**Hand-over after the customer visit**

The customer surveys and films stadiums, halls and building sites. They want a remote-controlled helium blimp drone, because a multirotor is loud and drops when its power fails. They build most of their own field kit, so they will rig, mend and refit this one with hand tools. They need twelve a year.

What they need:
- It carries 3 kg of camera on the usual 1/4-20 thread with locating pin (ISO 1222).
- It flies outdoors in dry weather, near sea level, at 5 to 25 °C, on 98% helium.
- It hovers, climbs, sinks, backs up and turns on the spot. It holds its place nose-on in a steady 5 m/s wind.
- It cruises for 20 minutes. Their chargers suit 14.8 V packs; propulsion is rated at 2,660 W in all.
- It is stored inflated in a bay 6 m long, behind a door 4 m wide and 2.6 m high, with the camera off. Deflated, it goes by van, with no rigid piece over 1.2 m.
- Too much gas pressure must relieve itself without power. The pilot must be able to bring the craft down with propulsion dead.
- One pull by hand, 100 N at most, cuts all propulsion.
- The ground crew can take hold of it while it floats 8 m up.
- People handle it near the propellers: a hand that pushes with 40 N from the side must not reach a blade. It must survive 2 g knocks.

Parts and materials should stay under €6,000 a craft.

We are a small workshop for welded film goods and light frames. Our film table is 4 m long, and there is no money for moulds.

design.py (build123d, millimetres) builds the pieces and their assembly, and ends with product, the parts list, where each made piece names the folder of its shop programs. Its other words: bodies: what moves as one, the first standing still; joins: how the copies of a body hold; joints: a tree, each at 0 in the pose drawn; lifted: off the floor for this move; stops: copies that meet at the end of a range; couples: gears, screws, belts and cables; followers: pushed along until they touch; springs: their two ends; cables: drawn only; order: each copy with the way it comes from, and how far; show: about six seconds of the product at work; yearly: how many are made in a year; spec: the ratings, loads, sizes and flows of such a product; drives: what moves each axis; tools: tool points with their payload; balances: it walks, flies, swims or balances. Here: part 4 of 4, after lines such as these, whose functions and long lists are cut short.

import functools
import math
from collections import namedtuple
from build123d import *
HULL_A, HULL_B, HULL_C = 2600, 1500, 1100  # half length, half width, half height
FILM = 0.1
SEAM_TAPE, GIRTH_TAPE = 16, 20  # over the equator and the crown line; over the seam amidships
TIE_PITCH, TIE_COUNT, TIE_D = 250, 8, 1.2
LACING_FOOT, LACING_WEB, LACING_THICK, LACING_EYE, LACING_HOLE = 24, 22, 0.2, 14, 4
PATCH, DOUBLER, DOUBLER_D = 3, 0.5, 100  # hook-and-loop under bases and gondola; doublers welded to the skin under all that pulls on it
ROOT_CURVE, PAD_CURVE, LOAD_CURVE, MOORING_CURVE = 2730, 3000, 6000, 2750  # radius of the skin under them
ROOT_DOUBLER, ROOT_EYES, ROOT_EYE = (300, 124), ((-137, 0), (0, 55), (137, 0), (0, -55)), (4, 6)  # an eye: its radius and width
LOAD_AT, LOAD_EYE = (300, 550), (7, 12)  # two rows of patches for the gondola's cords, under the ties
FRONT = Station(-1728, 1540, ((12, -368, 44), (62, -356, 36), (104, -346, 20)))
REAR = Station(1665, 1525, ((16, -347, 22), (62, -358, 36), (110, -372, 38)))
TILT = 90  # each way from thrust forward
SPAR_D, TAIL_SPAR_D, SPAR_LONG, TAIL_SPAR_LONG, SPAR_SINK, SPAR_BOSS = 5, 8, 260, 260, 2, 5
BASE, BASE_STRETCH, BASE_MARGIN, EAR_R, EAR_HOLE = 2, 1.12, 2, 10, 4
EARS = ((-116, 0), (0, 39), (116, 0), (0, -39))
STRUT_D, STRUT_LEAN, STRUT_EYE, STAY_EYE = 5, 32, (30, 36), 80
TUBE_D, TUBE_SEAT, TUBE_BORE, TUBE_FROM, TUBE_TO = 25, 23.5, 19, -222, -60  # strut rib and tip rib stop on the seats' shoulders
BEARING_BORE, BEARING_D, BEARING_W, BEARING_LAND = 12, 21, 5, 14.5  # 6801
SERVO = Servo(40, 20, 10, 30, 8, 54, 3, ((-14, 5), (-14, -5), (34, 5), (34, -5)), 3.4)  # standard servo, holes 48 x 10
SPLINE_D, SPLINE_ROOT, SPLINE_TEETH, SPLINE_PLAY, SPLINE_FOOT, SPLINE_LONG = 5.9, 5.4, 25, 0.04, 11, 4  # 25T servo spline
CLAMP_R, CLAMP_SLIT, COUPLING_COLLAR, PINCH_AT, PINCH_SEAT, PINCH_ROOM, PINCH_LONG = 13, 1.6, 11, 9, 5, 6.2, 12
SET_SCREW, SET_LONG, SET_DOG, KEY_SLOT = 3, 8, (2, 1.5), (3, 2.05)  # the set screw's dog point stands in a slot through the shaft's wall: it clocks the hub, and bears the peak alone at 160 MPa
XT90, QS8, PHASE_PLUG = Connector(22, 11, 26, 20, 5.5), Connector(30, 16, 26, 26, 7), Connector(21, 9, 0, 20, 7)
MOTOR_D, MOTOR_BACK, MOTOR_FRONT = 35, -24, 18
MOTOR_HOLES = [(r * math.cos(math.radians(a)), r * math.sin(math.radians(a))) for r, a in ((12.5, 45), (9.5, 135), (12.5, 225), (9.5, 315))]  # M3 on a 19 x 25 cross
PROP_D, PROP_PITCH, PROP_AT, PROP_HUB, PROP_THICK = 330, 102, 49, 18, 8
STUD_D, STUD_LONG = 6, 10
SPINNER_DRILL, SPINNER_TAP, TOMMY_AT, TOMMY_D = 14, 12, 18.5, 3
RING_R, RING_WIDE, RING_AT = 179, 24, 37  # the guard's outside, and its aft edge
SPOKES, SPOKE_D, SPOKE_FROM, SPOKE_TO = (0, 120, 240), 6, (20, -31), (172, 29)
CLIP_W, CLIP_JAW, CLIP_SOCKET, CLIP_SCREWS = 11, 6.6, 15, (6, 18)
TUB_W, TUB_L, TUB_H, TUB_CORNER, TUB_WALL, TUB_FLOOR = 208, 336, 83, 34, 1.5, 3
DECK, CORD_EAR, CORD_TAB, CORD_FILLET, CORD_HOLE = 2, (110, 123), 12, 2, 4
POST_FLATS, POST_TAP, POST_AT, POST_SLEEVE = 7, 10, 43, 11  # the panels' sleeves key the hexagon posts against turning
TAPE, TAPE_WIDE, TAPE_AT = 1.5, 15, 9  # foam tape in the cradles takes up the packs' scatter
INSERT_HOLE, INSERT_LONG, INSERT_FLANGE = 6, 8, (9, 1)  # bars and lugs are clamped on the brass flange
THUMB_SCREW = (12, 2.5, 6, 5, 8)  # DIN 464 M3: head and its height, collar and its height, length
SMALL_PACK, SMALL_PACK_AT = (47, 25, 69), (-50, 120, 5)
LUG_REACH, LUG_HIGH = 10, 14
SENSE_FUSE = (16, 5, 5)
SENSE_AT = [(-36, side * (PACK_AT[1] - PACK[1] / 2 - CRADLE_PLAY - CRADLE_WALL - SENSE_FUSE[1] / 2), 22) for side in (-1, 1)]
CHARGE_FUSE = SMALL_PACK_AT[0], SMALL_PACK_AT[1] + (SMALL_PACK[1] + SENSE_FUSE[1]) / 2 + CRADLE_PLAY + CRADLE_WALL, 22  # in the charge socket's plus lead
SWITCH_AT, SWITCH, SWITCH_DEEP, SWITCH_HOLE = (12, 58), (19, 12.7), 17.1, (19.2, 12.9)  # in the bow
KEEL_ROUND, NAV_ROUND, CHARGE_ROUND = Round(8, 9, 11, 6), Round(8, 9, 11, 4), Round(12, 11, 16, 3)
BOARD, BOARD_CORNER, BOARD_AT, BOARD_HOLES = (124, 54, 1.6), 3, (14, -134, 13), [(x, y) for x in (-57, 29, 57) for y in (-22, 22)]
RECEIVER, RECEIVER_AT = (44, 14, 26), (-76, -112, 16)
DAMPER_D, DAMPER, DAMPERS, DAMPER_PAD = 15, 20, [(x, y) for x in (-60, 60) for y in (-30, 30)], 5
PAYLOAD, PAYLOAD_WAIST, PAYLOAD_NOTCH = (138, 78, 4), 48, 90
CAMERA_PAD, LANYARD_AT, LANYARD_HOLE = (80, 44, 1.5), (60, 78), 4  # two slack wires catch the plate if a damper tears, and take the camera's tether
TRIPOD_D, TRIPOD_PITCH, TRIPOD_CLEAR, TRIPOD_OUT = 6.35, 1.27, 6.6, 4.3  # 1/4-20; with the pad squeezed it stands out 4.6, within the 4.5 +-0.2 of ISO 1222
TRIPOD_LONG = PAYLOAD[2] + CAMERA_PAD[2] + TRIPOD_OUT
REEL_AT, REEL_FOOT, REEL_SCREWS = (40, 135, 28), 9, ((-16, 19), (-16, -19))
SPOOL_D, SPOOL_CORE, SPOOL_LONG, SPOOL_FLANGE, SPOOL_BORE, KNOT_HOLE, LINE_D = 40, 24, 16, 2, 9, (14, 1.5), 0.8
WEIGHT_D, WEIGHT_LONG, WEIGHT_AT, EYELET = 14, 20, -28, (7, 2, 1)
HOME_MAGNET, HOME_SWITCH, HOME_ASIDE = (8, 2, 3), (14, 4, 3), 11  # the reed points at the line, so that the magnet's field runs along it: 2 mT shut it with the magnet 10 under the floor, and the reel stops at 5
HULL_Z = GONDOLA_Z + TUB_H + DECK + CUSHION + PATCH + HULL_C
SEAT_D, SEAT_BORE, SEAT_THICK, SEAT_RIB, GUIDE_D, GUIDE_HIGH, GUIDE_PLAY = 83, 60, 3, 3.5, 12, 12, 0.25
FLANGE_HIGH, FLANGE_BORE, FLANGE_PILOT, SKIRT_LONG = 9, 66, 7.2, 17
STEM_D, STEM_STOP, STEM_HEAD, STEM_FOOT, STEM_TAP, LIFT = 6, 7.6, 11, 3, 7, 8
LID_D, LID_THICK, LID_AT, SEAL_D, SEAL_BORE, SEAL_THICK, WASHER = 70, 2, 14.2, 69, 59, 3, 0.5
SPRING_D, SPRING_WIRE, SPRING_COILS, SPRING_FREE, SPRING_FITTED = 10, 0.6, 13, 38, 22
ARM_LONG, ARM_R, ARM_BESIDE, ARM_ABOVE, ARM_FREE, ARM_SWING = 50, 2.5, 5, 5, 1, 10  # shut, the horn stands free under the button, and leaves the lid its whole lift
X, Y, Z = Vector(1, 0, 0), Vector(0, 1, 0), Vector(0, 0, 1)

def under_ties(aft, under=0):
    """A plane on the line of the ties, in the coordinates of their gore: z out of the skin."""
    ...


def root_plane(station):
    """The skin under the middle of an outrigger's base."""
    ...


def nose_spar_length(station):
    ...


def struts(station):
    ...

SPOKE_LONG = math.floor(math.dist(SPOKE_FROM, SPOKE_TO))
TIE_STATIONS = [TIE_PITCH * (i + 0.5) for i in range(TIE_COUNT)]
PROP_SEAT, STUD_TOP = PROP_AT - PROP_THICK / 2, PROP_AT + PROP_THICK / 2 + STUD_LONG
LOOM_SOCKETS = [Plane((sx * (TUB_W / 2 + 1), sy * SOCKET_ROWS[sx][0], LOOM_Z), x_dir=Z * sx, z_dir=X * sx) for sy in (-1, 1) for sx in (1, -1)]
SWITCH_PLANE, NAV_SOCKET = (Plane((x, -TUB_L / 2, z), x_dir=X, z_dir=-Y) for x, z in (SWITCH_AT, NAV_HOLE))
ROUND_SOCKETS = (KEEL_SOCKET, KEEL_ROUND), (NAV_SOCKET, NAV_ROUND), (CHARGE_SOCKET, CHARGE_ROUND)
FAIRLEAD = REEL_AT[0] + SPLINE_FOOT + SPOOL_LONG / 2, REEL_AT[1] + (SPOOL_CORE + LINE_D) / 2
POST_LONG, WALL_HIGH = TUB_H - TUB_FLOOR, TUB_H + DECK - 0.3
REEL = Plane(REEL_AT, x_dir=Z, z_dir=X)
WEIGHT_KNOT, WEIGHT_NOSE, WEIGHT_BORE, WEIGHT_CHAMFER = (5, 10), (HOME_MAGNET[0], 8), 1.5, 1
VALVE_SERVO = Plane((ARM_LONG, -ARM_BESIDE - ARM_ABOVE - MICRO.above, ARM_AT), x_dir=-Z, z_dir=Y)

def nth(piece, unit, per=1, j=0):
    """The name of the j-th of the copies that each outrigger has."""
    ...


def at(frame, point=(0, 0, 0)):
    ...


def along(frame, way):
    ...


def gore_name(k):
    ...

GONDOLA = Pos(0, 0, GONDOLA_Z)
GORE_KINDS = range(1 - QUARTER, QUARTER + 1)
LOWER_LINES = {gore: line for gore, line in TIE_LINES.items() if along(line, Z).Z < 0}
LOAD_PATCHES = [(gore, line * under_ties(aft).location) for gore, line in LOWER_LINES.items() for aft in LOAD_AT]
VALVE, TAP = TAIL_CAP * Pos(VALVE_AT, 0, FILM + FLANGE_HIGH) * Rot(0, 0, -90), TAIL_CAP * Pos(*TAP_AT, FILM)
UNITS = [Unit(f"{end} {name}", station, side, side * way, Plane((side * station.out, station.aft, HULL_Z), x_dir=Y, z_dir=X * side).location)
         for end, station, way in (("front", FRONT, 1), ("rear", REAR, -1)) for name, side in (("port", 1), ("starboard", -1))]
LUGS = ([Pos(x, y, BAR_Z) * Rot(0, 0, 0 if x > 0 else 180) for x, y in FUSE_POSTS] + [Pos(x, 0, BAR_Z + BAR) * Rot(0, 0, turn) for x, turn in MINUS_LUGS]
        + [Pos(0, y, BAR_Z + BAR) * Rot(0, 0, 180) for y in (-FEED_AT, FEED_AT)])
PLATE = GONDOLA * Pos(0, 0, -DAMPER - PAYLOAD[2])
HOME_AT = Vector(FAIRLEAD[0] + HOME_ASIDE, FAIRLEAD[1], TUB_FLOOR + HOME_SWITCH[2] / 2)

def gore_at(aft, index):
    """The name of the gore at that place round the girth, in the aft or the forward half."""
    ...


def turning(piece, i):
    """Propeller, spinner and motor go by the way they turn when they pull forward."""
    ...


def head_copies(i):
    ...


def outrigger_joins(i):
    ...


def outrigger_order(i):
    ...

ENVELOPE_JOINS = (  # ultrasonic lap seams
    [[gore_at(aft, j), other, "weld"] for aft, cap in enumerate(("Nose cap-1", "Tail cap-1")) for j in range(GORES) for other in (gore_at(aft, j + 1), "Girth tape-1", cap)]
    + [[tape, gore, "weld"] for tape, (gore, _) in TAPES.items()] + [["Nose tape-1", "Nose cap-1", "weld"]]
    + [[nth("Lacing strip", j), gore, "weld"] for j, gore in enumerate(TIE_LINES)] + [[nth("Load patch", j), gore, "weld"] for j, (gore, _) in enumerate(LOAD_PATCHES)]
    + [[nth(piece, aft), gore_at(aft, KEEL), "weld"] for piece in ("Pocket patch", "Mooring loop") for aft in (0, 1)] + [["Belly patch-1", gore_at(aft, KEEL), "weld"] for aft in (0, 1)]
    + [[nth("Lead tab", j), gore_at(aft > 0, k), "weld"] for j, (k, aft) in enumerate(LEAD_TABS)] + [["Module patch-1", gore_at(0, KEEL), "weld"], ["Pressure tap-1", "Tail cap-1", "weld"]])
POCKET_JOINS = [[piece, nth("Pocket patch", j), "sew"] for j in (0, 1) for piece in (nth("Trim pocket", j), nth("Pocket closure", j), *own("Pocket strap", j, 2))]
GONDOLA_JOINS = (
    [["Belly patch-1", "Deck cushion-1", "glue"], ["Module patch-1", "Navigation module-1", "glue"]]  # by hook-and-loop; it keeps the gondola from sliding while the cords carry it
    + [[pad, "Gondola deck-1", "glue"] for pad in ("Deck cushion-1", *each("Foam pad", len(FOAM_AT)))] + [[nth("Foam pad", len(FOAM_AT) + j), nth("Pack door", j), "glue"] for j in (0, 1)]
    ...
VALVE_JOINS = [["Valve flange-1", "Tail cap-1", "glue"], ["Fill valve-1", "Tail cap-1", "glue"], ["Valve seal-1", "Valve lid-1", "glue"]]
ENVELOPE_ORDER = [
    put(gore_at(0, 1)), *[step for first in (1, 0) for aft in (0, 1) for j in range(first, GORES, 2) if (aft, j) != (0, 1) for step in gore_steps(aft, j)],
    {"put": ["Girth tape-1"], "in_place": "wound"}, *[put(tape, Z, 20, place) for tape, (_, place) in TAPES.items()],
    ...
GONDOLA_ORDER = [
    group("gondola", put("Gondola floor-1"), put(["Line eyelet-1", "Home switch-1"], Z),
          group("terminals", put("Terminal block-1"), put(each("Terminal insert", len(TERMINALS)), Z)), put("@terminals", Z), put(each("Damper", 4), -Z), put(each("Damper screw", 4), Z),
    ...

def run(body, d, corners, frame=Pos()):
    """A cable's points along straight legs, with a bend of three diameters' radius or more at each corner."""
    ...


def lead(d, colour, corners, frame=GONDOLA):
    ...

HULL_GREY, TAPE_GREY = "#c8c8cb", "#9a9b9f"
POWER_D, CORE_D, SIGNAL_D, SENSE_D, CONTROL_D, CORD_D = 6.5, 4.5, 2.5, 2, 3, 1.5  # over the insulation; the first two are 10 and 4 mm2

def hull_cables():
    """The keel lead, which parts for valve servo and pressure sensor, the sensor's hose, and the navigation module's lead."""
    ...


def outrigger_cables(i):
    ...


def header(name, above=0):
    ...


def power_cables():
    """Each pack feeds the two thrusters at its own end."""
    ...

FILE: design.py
def signal_cables():
    """They cross the packs under the deck, clear of their way out."""
    over, cables = TUB_H - 3, []
    raised = lambda point, z=over: Vector(Vector(point).X, Vector(point).Y, z)
    down_to = lambda socket: [raised(socket), socket]
    for j, plane in enumerate(LOOM_SOCKETS):
        riser, socket = math.copysign(19, plane.origin.Y), header(f"J{3 + j}")
        back = plane.offset(-XT90.socket).origin + Y * math.copysign(3, riser - plane.origin.Y)
        turn = back - plane.z_dir * 9
        cables.append(lead(SIGNAL_D, "white", [back, turn, (turn.X, riser, over), (socket.X, riser, over), *down_to(socket)]))
    for point, lug, pin in zip(SENSE_AT, (1, 3), (2.5, -2.5)):
        (fuse_in, fuse_out), barrel, socket = (Vector(point) + X * side * SENSE_FUSE[0] / 2 for side in (-1, 1)), at(LUGS[lug], (LUG_REACH, 0, LUG_HIGH)), header("J11") + X * pin
        riser = Vector(socket.X, fuse_out.Y, fuse_out.Z)
        cables += [lead(SENSE_D, "red", [barrel, barrel + Z * 8, raised(fuse_in - X * 12, barrel.Z + 8), fuse_in - X * 12, fuse_in]), lead(SENSE_D, "red", [fuse_out, riser, raised(riser), *down_to(socket)])]
    receiver, switch = Vector(RECEIVER_AT) + Vector(RECEIVER[0] / 2 - 6, 0, RECEIVER[2] / 2), SWITCH_PLANE.offset(-SWITCH_DEEP).origin
    small, winch, home = Vector(SMALL_PACK_AT) + Vector(SMALL_PACK[0] / 2, 0, 50), REEL.origin + Vector(-22, 0, SERVO.long - SERVO.axis), HOME_AT + X * HOME_SWITCH[0] / 2
    keel, nav, charge = (plane.offset(-kind.long).origin for plane, kind in ROUND_SOCKETS)
    stern = SMALL_PACK_AT[1] + SMALL_PACK[1] / 2
    (x, y, z), pin = CHARGE_FUSE, charge - X * 3
    out = x - SENSE_FUSE[0] / 2 - 8
    cables += [lead(SENSE_D, "red", [pin, pin - Y * 10, (pin.X, y, z), (x + SENSE_FUSE[0] / 2, y, z)]),
               lead(SENSE_D, "red", [(x - SENSE_FUSE[0] / 2, y, z), (out, y, z), (out, stern + 10, small.Z), (out, stern, small.Z)])]
    minus, charged, valve, sensor = charge + Z * 3, small + Z * 8, keel - X * 1.5, keel + X * 1.5
    return cables + [
        lead(CONTROL_D, "red", [small, small + X * 10, raised(small + X * 10), (-19, 90, over), (-19, -125, over), *down_to(header("J1"))]),
        lead(SENSE_D, "black", [minus, (minus.X, charged.Y + 8, minus.Z), (minus.X, charged.Y + 8, charged.Z), charged + Y * 8]),
        lead(CONTROL_D, "red", [switch, (switch.X, header("J2").Y, switch.Z), raised(header("J2"), switch.Z), header("J2")]),
        lead(SIGNAL_D, "black", [receiver, receiver + Z * 12, raised(header("J7"), receiver.Z + 12), header("J7")]),
        lead(SIGNAL_D, "black", [nav, nav + Y * 10, raised(header("J8"), nav.Z), header("J8")]),
        lead(SIGNAL_D, "black", [winch, raised(winch), (header("J9").X, 100, over), *down_to(header("J9"))]),
        lead(SENSE_D, "black", [home, home + X * 8, raised(home + X * 8), (14, 100, over), (14, header("J12").Y, over), header("J12", 40), header("J12")]),
        lead(SIGNAL_D, "black", [valve, valve - Y * 11, (header("J10").X, 100, over), *down_to(header("J10"))]),
        lead(SIGNAL_D, "black", [sensor, sensor - Y * 11, (24, 100, over), (24, header("J13").Y, over), *down_to(header("J13"))])]


def cords():
    """Ties across the hull, the gondola's eight cords, the roots' lacings, the plate's lanyards, and the reel's line."""
    cord = lambda d, corners, frame=Pos(), finish="white cord": {"d": d, "finish": finish, "through": run("hull", d, corners, frame)}
    eyelets = [at(line, under_ties(aft, LACING_EYE).origin) for line in LOWER_LINES.values() for aft in TIE_STATIONS]
    found = [cord(TIE_D, [p, (p.X, p.Y, 2 * HULL_Z - p.Z)]) for p in eyelets]
    for eye in (at(place, (0, 0, LOAD_EYE[0])) for _, place in LOAD_PATCHES):
        found.append(cord(CORD_D, [at(GONDOLA, (math.copysign(CORD_EAR[0], eye.X), math.copysign(CORD_EAR[1], eye.Y), TUB_FLOOR + CORD_D / 2)), eye]))
    for ear, (x, y) in zip(EARS, ROOT_EYES):
        start = Vector(*ear, PATCH + BASE + CORD_D / 2)
        corners = [start, start + Vector(x, y).normalized() * (EAR_R + 1), (x, y, ROOT_EYE[0] + CORD_D / 2 - x ** 2 / (2 * ROOT_CURVE))]
        found += [cord(CORD_D, corners, unit.frame * root_plane(unit.station).location, "black cord") for unit in UNITS]
    for low, high in ((side * x for x in LANYARD_AT) for side in (-1, 1)):
        found.append(cord(CORD_D, [(high, 0, TUB_FLOOR), (high, 0, -0.3 * DAMPER), (low, 0, -0.7 * DAMPER), (low, 0, -DAMPER - PAYLOAD[2])], GONDOLA, "stainless steel"))
    down = [["hull", at(GONDOLA, (*FAIRLEAD, z)), -Z] for z in (REEL_AT[2], 0)] + [["drop weight", at(GONDOLA, (*FAIRLEAD, WEIGHT_AT + WEIGHT_KNOT[1])), -Z]]
    return found + [{"d": LINE_D, "finish": "white cord", "through": down}]


def made(name, material, finish, **more):
    return {name: {"folder": name.lower().replace(" ", "_"), "material": material, "finish": finish, **more}}


def bought(what, *names, **more):
    return {name: {"bought": what, **more} for name in names}


def locked(screw, *names):
    return bought(f"{screw} with locking patch", *names, finish="stainless steel")


def tapped(d, pitch, start, end, male=False):
    return {"male": male, "d": d, "pitch": pitch, "from": start, "to": end}


def carbon(name, d, length):
    return bought(f"carbon fibre tube {d} x {d - 2} x {length}", name, material="carbon fibre", finish="black plastic", grams=round(math.pi * (d - 1) * length * 0.00155, 1))


def film(name):
    return made(name, "rubber", f"{HULL_GREY} plastic", flexible=True)


def merged(*parts):
    return {name: piece for part in parts for name, piece in part.items()}


DARK, GREY, PALE = "#26272a plastic", "#85878c plastic", "#b8b9bc plastic"
ALLOY, SPLINE_THREAD = "aluminium 6061-T6", [tapped(3, 0.5, (0, 0, SPLINE_FOOT + SPLINE_LONG - 0.2), (0, 0, SPLINE_FOOT - 3))]
TILT_SERVO, WINCH, VALVE_MOTOR = "digital servo 30 kg cm, 200 deg, steel gears, 6 V 3 A", "winch servo 12 kg cm, continuous, with a magnetic encoder on its output, 6 V 1.5 A", "micro servo 3.9 kg cm with horn, 6 V 1.1 A"
KEEL_PAIR, NAV_PAIR = (f"M8 round connector pair with locking ring and moulded cable grip, {kind.pins} pins, 2 A" for kind in (KEEL_ROUND, NAV_ROUND))
ROUND_THREADS = {kind: [tapped(kind.thread, 1, (0, 0, 0), (0, 0, -kind.long), male=True)] for _, kind in ROUND_SOCKETS}
MOTORS = {hand: f"brushless outrunner motor 3542, 950 rpm/V, 14.8 V 650 W, with {hand.lower()}-hand M6 propeller adapter" for hand in ("Right", "Left")}
PIECES = merged(
    *[film(gore_name(k)) for k in GORE_KINDS], film("Nose cap"), film("Tail cap"), made("Trim pocket", "fabric", f"{HULL_GREY} plastic"),  # cloth coated with polyurethane, which welds
    *[bought(f"polyurethane welding tape {wide} x {FILM}", name, material="TPU", finish=f"{TAPE_GREY} plastic", grams=grams, flexible=True) for name, wide, grams in (("Equator tape", SEAM_TAPE, 6.3), ("Crown tape", SEAM_TAPE, 5.8), ("Nose tape", SEAM_TAPE, 0.6), ("Girth tape", GIRTH_TAPE, 20))],
    bought(f"scrim-reinforced polyurethane T-tape {LACING_FOOT} x {LACING_WEB} with eyelets", "Lacing strip", material="TPU", finish=f"{HULL_GREY} plastic", grams=31, flexible=True),
    *[bought(f"weld-on patch of coated cloth, {kind}", name, material="fabric", finish=f"{HULL_GREY} plastic", grams=grams) for name, kind, grams in (
        ("Root patch", "300 x 124, with four webbing loops and a hook-and-loop face", 24), ("Pad patch", "100 round", 4), ("Load patch", "100 round, with a webbing loop, 500 N", 5), ("Mooring loop", "260 x 110, with a webbing loop, 1500 N", 17),
        ("Belly patch", "376 x 248, with a hook-and-loop face", 70), ("Pocket patch", "220 x 200", 21), ("Module patch", "100 round, with a hook-and-loop face", 5),
        ("Loom tab", "50 x 20, with a hook-and-loop wrap for a cable", 0.8), ("Lead tab", "26 x 16, with a hook-and-loop wrap for a cable", 0.4))],
    bought("sew-on hook-and-loop, 142 x 13", "Pocket closure", material="fabric", finish=PALE, grams=1.2),
    bought("webbing strap 25 with a plastic side-release buckle, 400 N", "Pocket strap", material="fabric", finish=PALE, grams=12),
    made("Base plate", "phenolic laminate", PALE), made("Front shoe", "ASA", PALE), made("Rear shoe", "ASA", PALE),
    *[made(name, "ASA", DARK) for name in ("Root rib", "Servo rib", "Strut rib", "Tip rib", "Spoke hub", "Ring clip", "Reel bracket", "Pack cradle", "Control cradle", "Terminal block", "Pack panel", "Arming panel", "Loom bracket")],
    *[made(name, "ASA", "#e8100c plastic") for name in ("Tip cap", "Arming grip")], made("Foot pad", "ASA", GREY), made("Guard ring", "aluminium 5052-H32", "#85878c paint"),

    carbon("Front nose spar", SPAR_D, nose_spar_length(FRONT)), carbon("Rear nose spar", SPAR_D, nose_spar_length(REAR)), carbon("Main spar", SPAR_D, SPAR_LONG), carbon("Tail spar", TAIL_SPAR_D, TAIL_SPAR_LONG), carbon("Spoke", SPOKE_D, SPOKE_LONG),
    *[carbon(f"{end} {kind}", STRUT_D, struts(station)[j].length) for end, station in (("Front", FRONT), ("Rear", REAR)) for kind, j in (("strut", 0), ("stay", 2))],
    *[made(name, ALLOY, "aluminium") for name in ("Strut end", "Bearing tube", "Tilt shaft", "Coupling", "Servo hub", "Motor bracket", "Valve stem", "Lift button")], made("Coupling disc", "acetal (POM)", "black plastic"),
    bought("BEARING 6801", "Bearing outer ring", "Bearing inner ring"),
    bought(TILT_SERVO, "Tilt servo", finish="black plastic", grams=62), bought(TILT_SERVO, "Tilt servo output", finish="steel", grams=4, threads=SPLINE_THREAD),
    bought(WINCH, "Winch servo", finish="black plastic", grams=52), bought(WINCH, "Winch servo output", finish="steel", grams=4, threads=SPLINE_THREAD),
    bought(VALVE_MOTOR, "Valve servo", finish="black plastic", grams=15), bought(VALVE_MOTOR, "Valve servo arm", finish="white plastic", grams=1),
    *[bought(motor, f"{hand} motor stator", finish="black paint", grams=82, threads=[tapped(3, 0.5, (x, y, MOTOR_BACK), (x, y, MOTOR_BACK + 6)) for x, y in MOTOR_HOLES]) for hand, motor in MOTORS.items()],
    *[bought(motor, f"{hand} motor rotor", finish="aluminium", grams=72, threads=[tapped(STUD_D, 1, (0, 0, STUD_TOP), (0, 0, PROP_AT), male=True)]) for hand, motor in MOTORS.items()],
    *[bought(f"spinner nut M6 with nylon locking insert, {hand.lower()}-hand thread", f"{hand} spinner", material=ALLOY, finish="aluminium", grams=10, threads=[tapped(STUD_D, 1, (0, 0, 0), (0, 0, SPINNER_TAP))]) for hand in MOTORS],
    *[bought(f"propeller 13 x 4, carbon-filled nylon, {hand.lower()} hand", f"{hand} propeller", finish="black plastic", grams=24) for hand in ("Right", "Left")],
    bought("reversible brushless speed controller 80 A, 14.8 V, its current limit set to 45 A, with 6 V 5 A regulator, input capacitors and motor socket", "Speed controller", finish="black plastic", grams=82),
    bought("keyed three-pole motor plug with snap-in crimp contacts, 45 A", "Phase plug", finish="black plastic", grams=6),
    bought("braided glass fibre sleeve 8.4 x 8 x 194, class F", "Wire liner", material="glass fibre", finish="white plastic", grams=2), bought("open rubber grommet for a slot 10 wide", "Grommet", material="rubber", finish="black rubber", grams=0.3),
    bought("cable tie 4 x 150", "Cable tie", material="PA6", finish="black plastic", grams=1, flexible=True), bought("releasable cable tie 4 x 100", "Loom tie", material="PA6", finish="black plastic", grams=0.7, flexible=True),
    bought("XT90 connector pair with two signal pins, 45 A", "Loom socket", "Loom plug", finish="#e0b020 plastic", grams=7.5),
    bought("QS8 connector pair, 110 A", "Pack socket", "Pack plug", finish="black plastic", grams=15),
    bought("QS8 anti-spark connector pair with a loop in its plug, 110 A", "Arming socket", "Arming plug", finish="black plastic", grams=19),
    bought(KEEL_PAIR, "Keel socket", finish="nickel", grams=4, threads=ROUND_THREADS[KEEL_ROUND]), bought(KEEL_PAIR, "Keel plug", finish="black plastic", grams=5),
    bought(NAV_PAIR, "Navigation socket", finish="nickel", grams=4, threads=ROUND_THREADS[NAV_ROUND]), bought(NAV_PAIR, "Navigation plug", finish="black plastic", grams=5),
    bought("M12 round panel socket, 3 sunk female contacts (plus, minus, one spare), 4 A", "Charge socket", finish="nickel", grams=10, threads=ROUND_THREADS[CHARGE_ROUND]),
    bought("lithium polymer pack 4S 14.8 V 12 Ah 15C, with protection, 125 A fuse link, thermistor, balance lead and 10 mm2 leads", "Main pack", finish="#2f4f8f plastic", grams=1150),
    bought("lithium polymer pack 4S 14.8 V 2.5 Ah, with protection, cell balancing, thermistor and charge lead", "Control pack", finish="#2f4f8f plastic", grams=200),
    bought("hexagon standoff M4 x 80, aluminium, tapped at both ends", "Gondola post", material=ALLOY, finish="aluminium", grams=8.5, threads=[tapped(4, 0.7, (0, 0, 0), (0, 0, POST_TAP)), tapped(4, 0.7, (0, 0, POST_LONG), (0, 0, POST_LONG - POST_TAP))]),
    bought("knurled thumb screw DIN 464 M3 x 8", "Thumb screw", finish="stainless steel", grams=3.5, threads=[tapped(3, 0.5, (0, 0, 0), (0, 0, -THUMB_SCREW[-1]), male=True)]), bought("INSERT M3x6", "Pad insert", "Door insert"),
    *[made(name, "phenolic laminate", DARK) for name in ("Gondola floor", "Gondola deck", "Pack door")], made("Gondola wall", "ASA", PALE), made("Foam pad", "foam", "dark grey foam"), made("Deck cushion", "foam", "dark grey foam"),
    *[bought(f"self-adhesive foam tape {TAPE} x {TAPE_WIDE}", name, material="foam", finish="dark grey foam", grams=grams) for name, grams in (("Pack tape", 1.5), ("Control tape", 0.5))],
    made("Plus bar", "copper", "tin"), made("Minus bar", "copper", "tin"), made("Control board", "FR4", "green plastic"),
    bought("sleeved in-line fuse 1 A 32 V", "Sense fuse", finish="red plastic", grams=1), bought("sleeved in-line fuse 3 A 32 V", "Charge fuse", finish="red plastic", grams=1),
    bought("MIDI bolt-down fuse 30 A 32 V", "Fuse", finish="#d8c040 plastic", grams=5), bought("copper cable lug M5, upright barrel", "Cable lug", material="copper", finish="tin", grams=4),
    bought("2.4 GHz receiver, 16 channels, serial bus and telemetry downlink, 5 V 0.1 A", "Receiver", finish="black plastic", grams=17),
    bought("navigation module with satellite receiver, compass, gyro and barometer, 5 V 0.15 A", "Navigation module", finish="black plastic", grams=30),
    bought("gauge pressure sensor 0 to 10 mbar, potted, 0.5 to 4.5 V out, 5 V 0.01 A", "Pressure sensor", finish="black plastic", grams=4),
    bought("weld-on hose nipple 3, polyurethane", "Pressure tap", material="TPU", finish=f"{HULL_GREY} plastic", grams=0.6),
    bought("SWITCH rocker", "Control switch"),
    bought("rubber bobbin damper 15 x 20, M4 both ends", "Damper", material="rubber", finish="black rubber", grams=8, threads=[tapped(4, 0.7, (0, 0, 0), (0, 0, 5.5)), tapped(4, 0.7, (0, 0, DAMPER), (0, 0, DAMPER - 5.5))]),
    made("Payload plate", "phenolic laminate", DARK), made("Camera pad", "rubber", "black rubber"),
    bought("captive camera screw 1/4-20 with a knob 32 across", "Tripod screw", finish="black plastic", grams=12, threads=[tapped(TRIPOD_D, TRIPOD_PITCH, (0, 0, -PAYLOAD[2] - 1), (0, 0, -TRIPOD_LONG), male=True)]),
    bought("DIN6799 4", "Tripod clip"), bought("sprung locating pin 5 for a camera plate", "Camera pin", finish="stainless steel", grams=2),
    bought("reed switch in a case, normally open, shuts at 2 mT, 0.5 A", "Home switch", finish="black plastic", grams=0.5), bought("ring magnet 8 x 2 x 3, N35", "Home magnet", finish="nickel", grams=1),
    made("Spool", "acetal (POM)", "white plastic"), made("Drop weight", "brass C360", "brass"), bought("flanged ceramic thread eyelet 4.3 x 2 x 4", "Line eyelet", material="ceramic", finish="white plastic", grams=0.3),
    made("Valve seat", "ASA", f"{HULL_GREY} paint"), made("Valve flange", "ASA", f"{HULL_GREY} paint"), made("Valve lid", "PC", "clear"), made("Valve seal", "foam", "black foam"), made("Valve gasket", "foam", "black foam"), made("Valve spring", "stainless steel 304", "stainless steel"),
    bought("two-stage fill valve for a 27 hole, with screw cap", "Fill valve", material="PVC", finish=PALE, grams=18),
    bought("TAPPING 2.9x9.5", "Shoe screw", "Strut screw", "Servo screw", "Floor screw", "Seat screw"), bought("TAPPING 2.2x6.5", "Clip screw", "Valve servo screw", "Sensor screw"), bought("TAPPING 2.9x13", "Loom screw"),
    locked("ISO7380 M3x6", "Spline screw", "Board screw"), locked("ISO7380 M3x8", "Pad screw"), locked("ISO7380 M3x25", "Lid screw"), locked("ISO7380 M3x16", "Hub screw"), locked("ISO4762 M3x10", "Motor screw"),
    locked(f"ISO4762 M3x{PINCH_LONG}", "Pinch screw"), bought("circlip DIN 471 12 x 1", "Circlip", material="spring steel", finish="blackened steel", grams=0.5, flexible=True),
    bought(f"dog-point set screw ISO 4028 M3 x {SET_LONG} with locking patch", "Coupling set screw", "Bracket set screw", finish="stainless steel", grams=0.3, threads=[tapped(SET_SCREW, 0.5, (0, 0, SET_LONG), (0, 0, SET_DOG[1]), male=True)]),
    locked("ISO7380 M4x10", "Post screw", "Damper screw"), locked("ISO7380 M4x8", "Plate screw"), locked("ISO7380 M5x10", "Terminal screw"),
    bought("ISO7089 M3", "Spline washer", "Hub washer"), bought("NYLON M3", "Sealing washer"), bought("ISO4035 M8x1", "Socket nut"), bought("ISO4035 M12x1", "Charge nut"),
    bought("hexagon standoff M3 x 10, aluminium, tapped through", "Standoff", material=ALLOY, finish="aluminium", grams=0.5, threads=[tapped(3, 0.5, (0, 0, 0), (0, 0, BOARD_AT[2] - TUB_FLOOR))]),
    bought("knurled heat-set insert M5 x 8, brass, with a flange", "Terminal insert", material="brass C360", finish="brass", grams=1, threads=[tapped(5, 0.8, (0, 0, 0), (0, 0, -INSERT_LONG))]))

MM_PER_DEGREE = math.pi * (SPOOL_CORE + LINE_D) / 360  # on the bare core; the full spool pays out 1.4 times as much
LINE_LONG = 10000


def flight(tilts, port, starboard, seconds, **more):
    """Tilt of each thruster (+ lifts), and how far the propellers of each side have turned (+ pulls)."""
    move = {f"tilt {u.name}": tilt for u, tilt in zip(UNITS, tilts)} | {f"propeller {u.name}": 360 * (port if u.side > 0 else starboard) * u.hand for u in UNITS}
    return {"move": move | more, "seconds": seconds, "steady": True}


product = {
    "name": "Blimp drone",
    "yearly": 12,
    "balances": True,
    "pieces": PIECES,
    "bodies": {
        "hull": [gore_at(0, 0)],
        **{f"head {u.name}": head_copies(i) for i, u in enumerate(UNITS)},
        **{f"rotor {u.name}": [turning(piece, i) for piece in ("motor rotor", "propeller", "spinner")] for i, u in enumerate(UNITS)},
        "valve arm": ["Valve servo arm-1"],
        "poppet": ["Valve stem-1", "Valve lid-1", "Valve seal-1", "Sealing washer-1", "Lift button-1", "Lid screw-1"],
        "spool": ["Winch servo output-1", "Spool-1", "Spline washer-5", "Spline screw-5"],
        "drop weight": ["Drop weight-1", "Home magnet-1"]},
    "joins": ENVELOPE_JOINS + POCKET_JOINS + GONDOLA_JOINS + VALVE_JOINS + [join for i in range(len(UNITS)) for join in outrigger_joins(i)],
    "joints": [
        *[{"name": f"tilt {u.name}", "type": "hinge", "on": "hull", "moves": f"head {u.name}", "at": at(u.frame, (0, 0, TUBE_TO - BEARING_W / 2)), "axis": -X, "range": [-TILT, TILT]} for u in UNITS],
        *[{"name": f"propeller {u.name}", "type": "hinge", "on": f"head {u.name}", "moves": f"rotor {u.name}", "at": at(u.frame), "axis": -Y} for u in UNITS],
        {"name": "valve", "type": "hinge", "on": "hull", "moves": "valve arm", "at": at(VALVE * VALVE_SERVO.location), "axis": along(VALVE, Y), "range": [0, ARM_SWING]},
        {"name": "poppet", "type": "slide", "on": "hull", "moves": "poppet", "at": at(VALVE, (0, 0, GUIDE_HIGH / 2)), "axis": Y, "range": [0, LIFT]},
        {"name": "reel", "type": "hinge", "on": "hull", "moves": "spool", "at": at(GONDOLA, REEL_AT), "axis": -X, "range": [0, round(LINE_LONG / MM_PER_DEGREE)], "lifted": True},
        {"name": "line", "type": "cord", "on": "hull", "moves": "drop weight", "at": at(GONDOLA, (*FAIRLEAD, 0)), "axis": -Z, "range": [0, LINE_LONG], "lifted": True}],
    "couples": [{"follows": "line", "drive": "reel", "ratio": MM_PER_DEGREE, "drum": "Spool-1"}],
    "followers": [{"joint": "poppet", "between": ["Lift button-1", "Valve servo arm-1"], "toward": -1}],
    "stops": [{"joint": "poppet", "at": 0, "between": ["Valve seal-1", "Valve seat-1"]}, {"joint": "poppet", "at": LIFT, "between": ["Valve stem-1", "Valve seat-1"]}],
    "springs": [{"copy": "Valve spring-1", "from": ["hull", at(VALVE)], "to": ["poppet", at(VALVE, (0, 0, -SPRING_FITTED))]}],
    "drives": [
        *[{"joint": f"tilt {u.name}", "by": [nth("Tilt servo", i), nth("Tilt servo output", i)], "rated": 1.0, "peak": 2.9, "speed": 180, "brake": False} for i, u in enumerate(UNITS)],
        *[{"joint": f"propeller {u.name}", "by": [turning("motor stator", i), turning("motor rotor", i)], "rated": 0.3, "peak": 0.45, "speed": 60000, "brake": False} for i, u in enumerate(UNITS)],
        {"joint": "valve", "by": ["Valve servo-1", "Valve servo arm-1"], "rated": 0.13, "peak": 0.38, "speed": 400, "brake": False},
        {"joint": "reel", "by": ["Winch servo-1", "Winch servo output-1"], "rated": 0.4, "peak": 1.15, "speed": 300, "brake": False}],
    "tools": [{"on": "Payload plate-1", "at": at(PLATE, (0, 0, -CAMERA_PAD[2])), "payload_kg": 3}],
    # Rails and leads
    #   14.8 V twice, front and rear, 60 A continuous and 90 A peak each: 4S 12 Ah pack with its 125 A fuse link -> pack plug (110 A) -> arming loop (110 A) -> plus bar -> a slow 30 A fuse for each loom;
    #   10 mm2 leads, returns on the minus bar. The stop is the red grip that holds both arming loops: pulled, it cuts all thrusters.
    #   Each loom: two 4 mm2 cores (30 A continuous, 10 A cruising; the controller allows up to 45 A for 5 s in a minute), throttle and tilt signal; from its 45 A socket in the gondola to the socket in the root rib, and on to the speed controller.
    #   Propeller motors: the controller limits them to 45 A and runs them either way, to brake, back and turn on the spot; sensorless, no brake. Three 2.5 mm2 leads pass the hollow shaft, and their contacts then snap into the phase plug.
    #   6 V, 5 A on each outrigger: the controller's own regulator -> tilt servo (3 A at stall; its potentiometer is the encoder).
    #   14.8 V, 2 A: 4S 2.5 Ah pack, which balances its own cells (charged in place at 2 A by the M12 socket, behind a 3 A fuse at the pack) -> control switch -> fuse on the control board -> two step-down regulators that take up to 20 V.
    #   6 V, 3 A: winch servo (J9, 1.5 A) and, by three pins of the keel socket, valve servo (J10, 1.1 A). J9's extra pin counts the reel's turns; J12, the home switch, stops it and sets its zero.
    #   5 V, 1 A, of which 0.35 A is used: microcontroller module, buzzer, receiver (J7) and, each behind a resettable fuse, navigation module (J8, by the bow's socket) and pressure sensor (J13, by the keel socket's other three pins).
    #   J3 to J6: throttle and tilt signals. J11: both main packs' voltages, behind 1 A sense fuses; by them the mixer holds the motors to 14.8 V on full packs. A third divider reads the control pack.
    #   A lead fits only a socket of its own pin-out: J3 to J6 are KK 3, J9 KK 4, J12 KK 2, J10 PH 3, J7 PH 4, J13 ZH 3, J8 ZH 4 and J11 XH 3.
    #   J7's fourth pin sends the three voltages and the hull's pressure to the pilot. Radio and buzzer warn under 14.4 V on the control pack, and under 2 mbar.
    #   The controller shuts the valve at 2 mbar (5 s from 3 mbar), unless the emergency switch is held; below that it limits thrust in step with the pressure, so that the outriggers stay out. The craft descends on thrust, not on gas.
    "cables": [cable for i in range(len(UNITS)) for cable in outrigger_cables(i)] + power_cables() + signal_cables() + hull_cables() + cords(),
    "order": ENVELOPE_ORDER + [step for i in range(len(UNITS)) for step in outrigger_order(i)] + GONDOLA_ORDER,
    "show": [
        flight((TILT,) * 4, 4, 4, 1.2), flight((0,) * 4, 7, 7, 1), flight((0,) * 4, 10, 4, 0.9), flight((45, -45, 45, -45), 13, 7, 0.9), flight((-TILT,) * 4, 17, 11, 1.2),
        flight((0,) * 4, 16, 10, 0.6, valve=ARM_SWING), flight((0,) * 4, 14, 8, 0.4, valve=0)],
    "spec": {
        "size": [2 * (FRONT.out + RING_R + CLIP_JAW), 2 * HULL_A, None],
        "grams": 14700,
        "volts": 14.8, "watts": 2660,
        "flows": [{"of": "helium", "bar": 0.005, "in": at(VALVE, (SEAT_BORE / 4, -SEAT_BORE / 6, -FLANGE_HIGH)), "out": at(VALVE, (-LID_D / 2 - 2, 0, GUIDE_HIGH + 1)),
                   "open": {"valve": ARM_SWING}, "shut": {"valve": 0}, "bore": 5}],  # a ring gap of 1400 mm2, given by its width
        "mates": [["Tripod screw-1", "1/4-20"]],
        "loads": [{"on": "Payload plate-1", "newtons": 30, "way": -Z}, *[{"on": nth("Motor bracket", i), "newtons": 27, "way": -Y, "at": at(u.frame, (-MOTOR_BACK, 0, 0))} for i, u in enumerate(UNITS)]]},
}
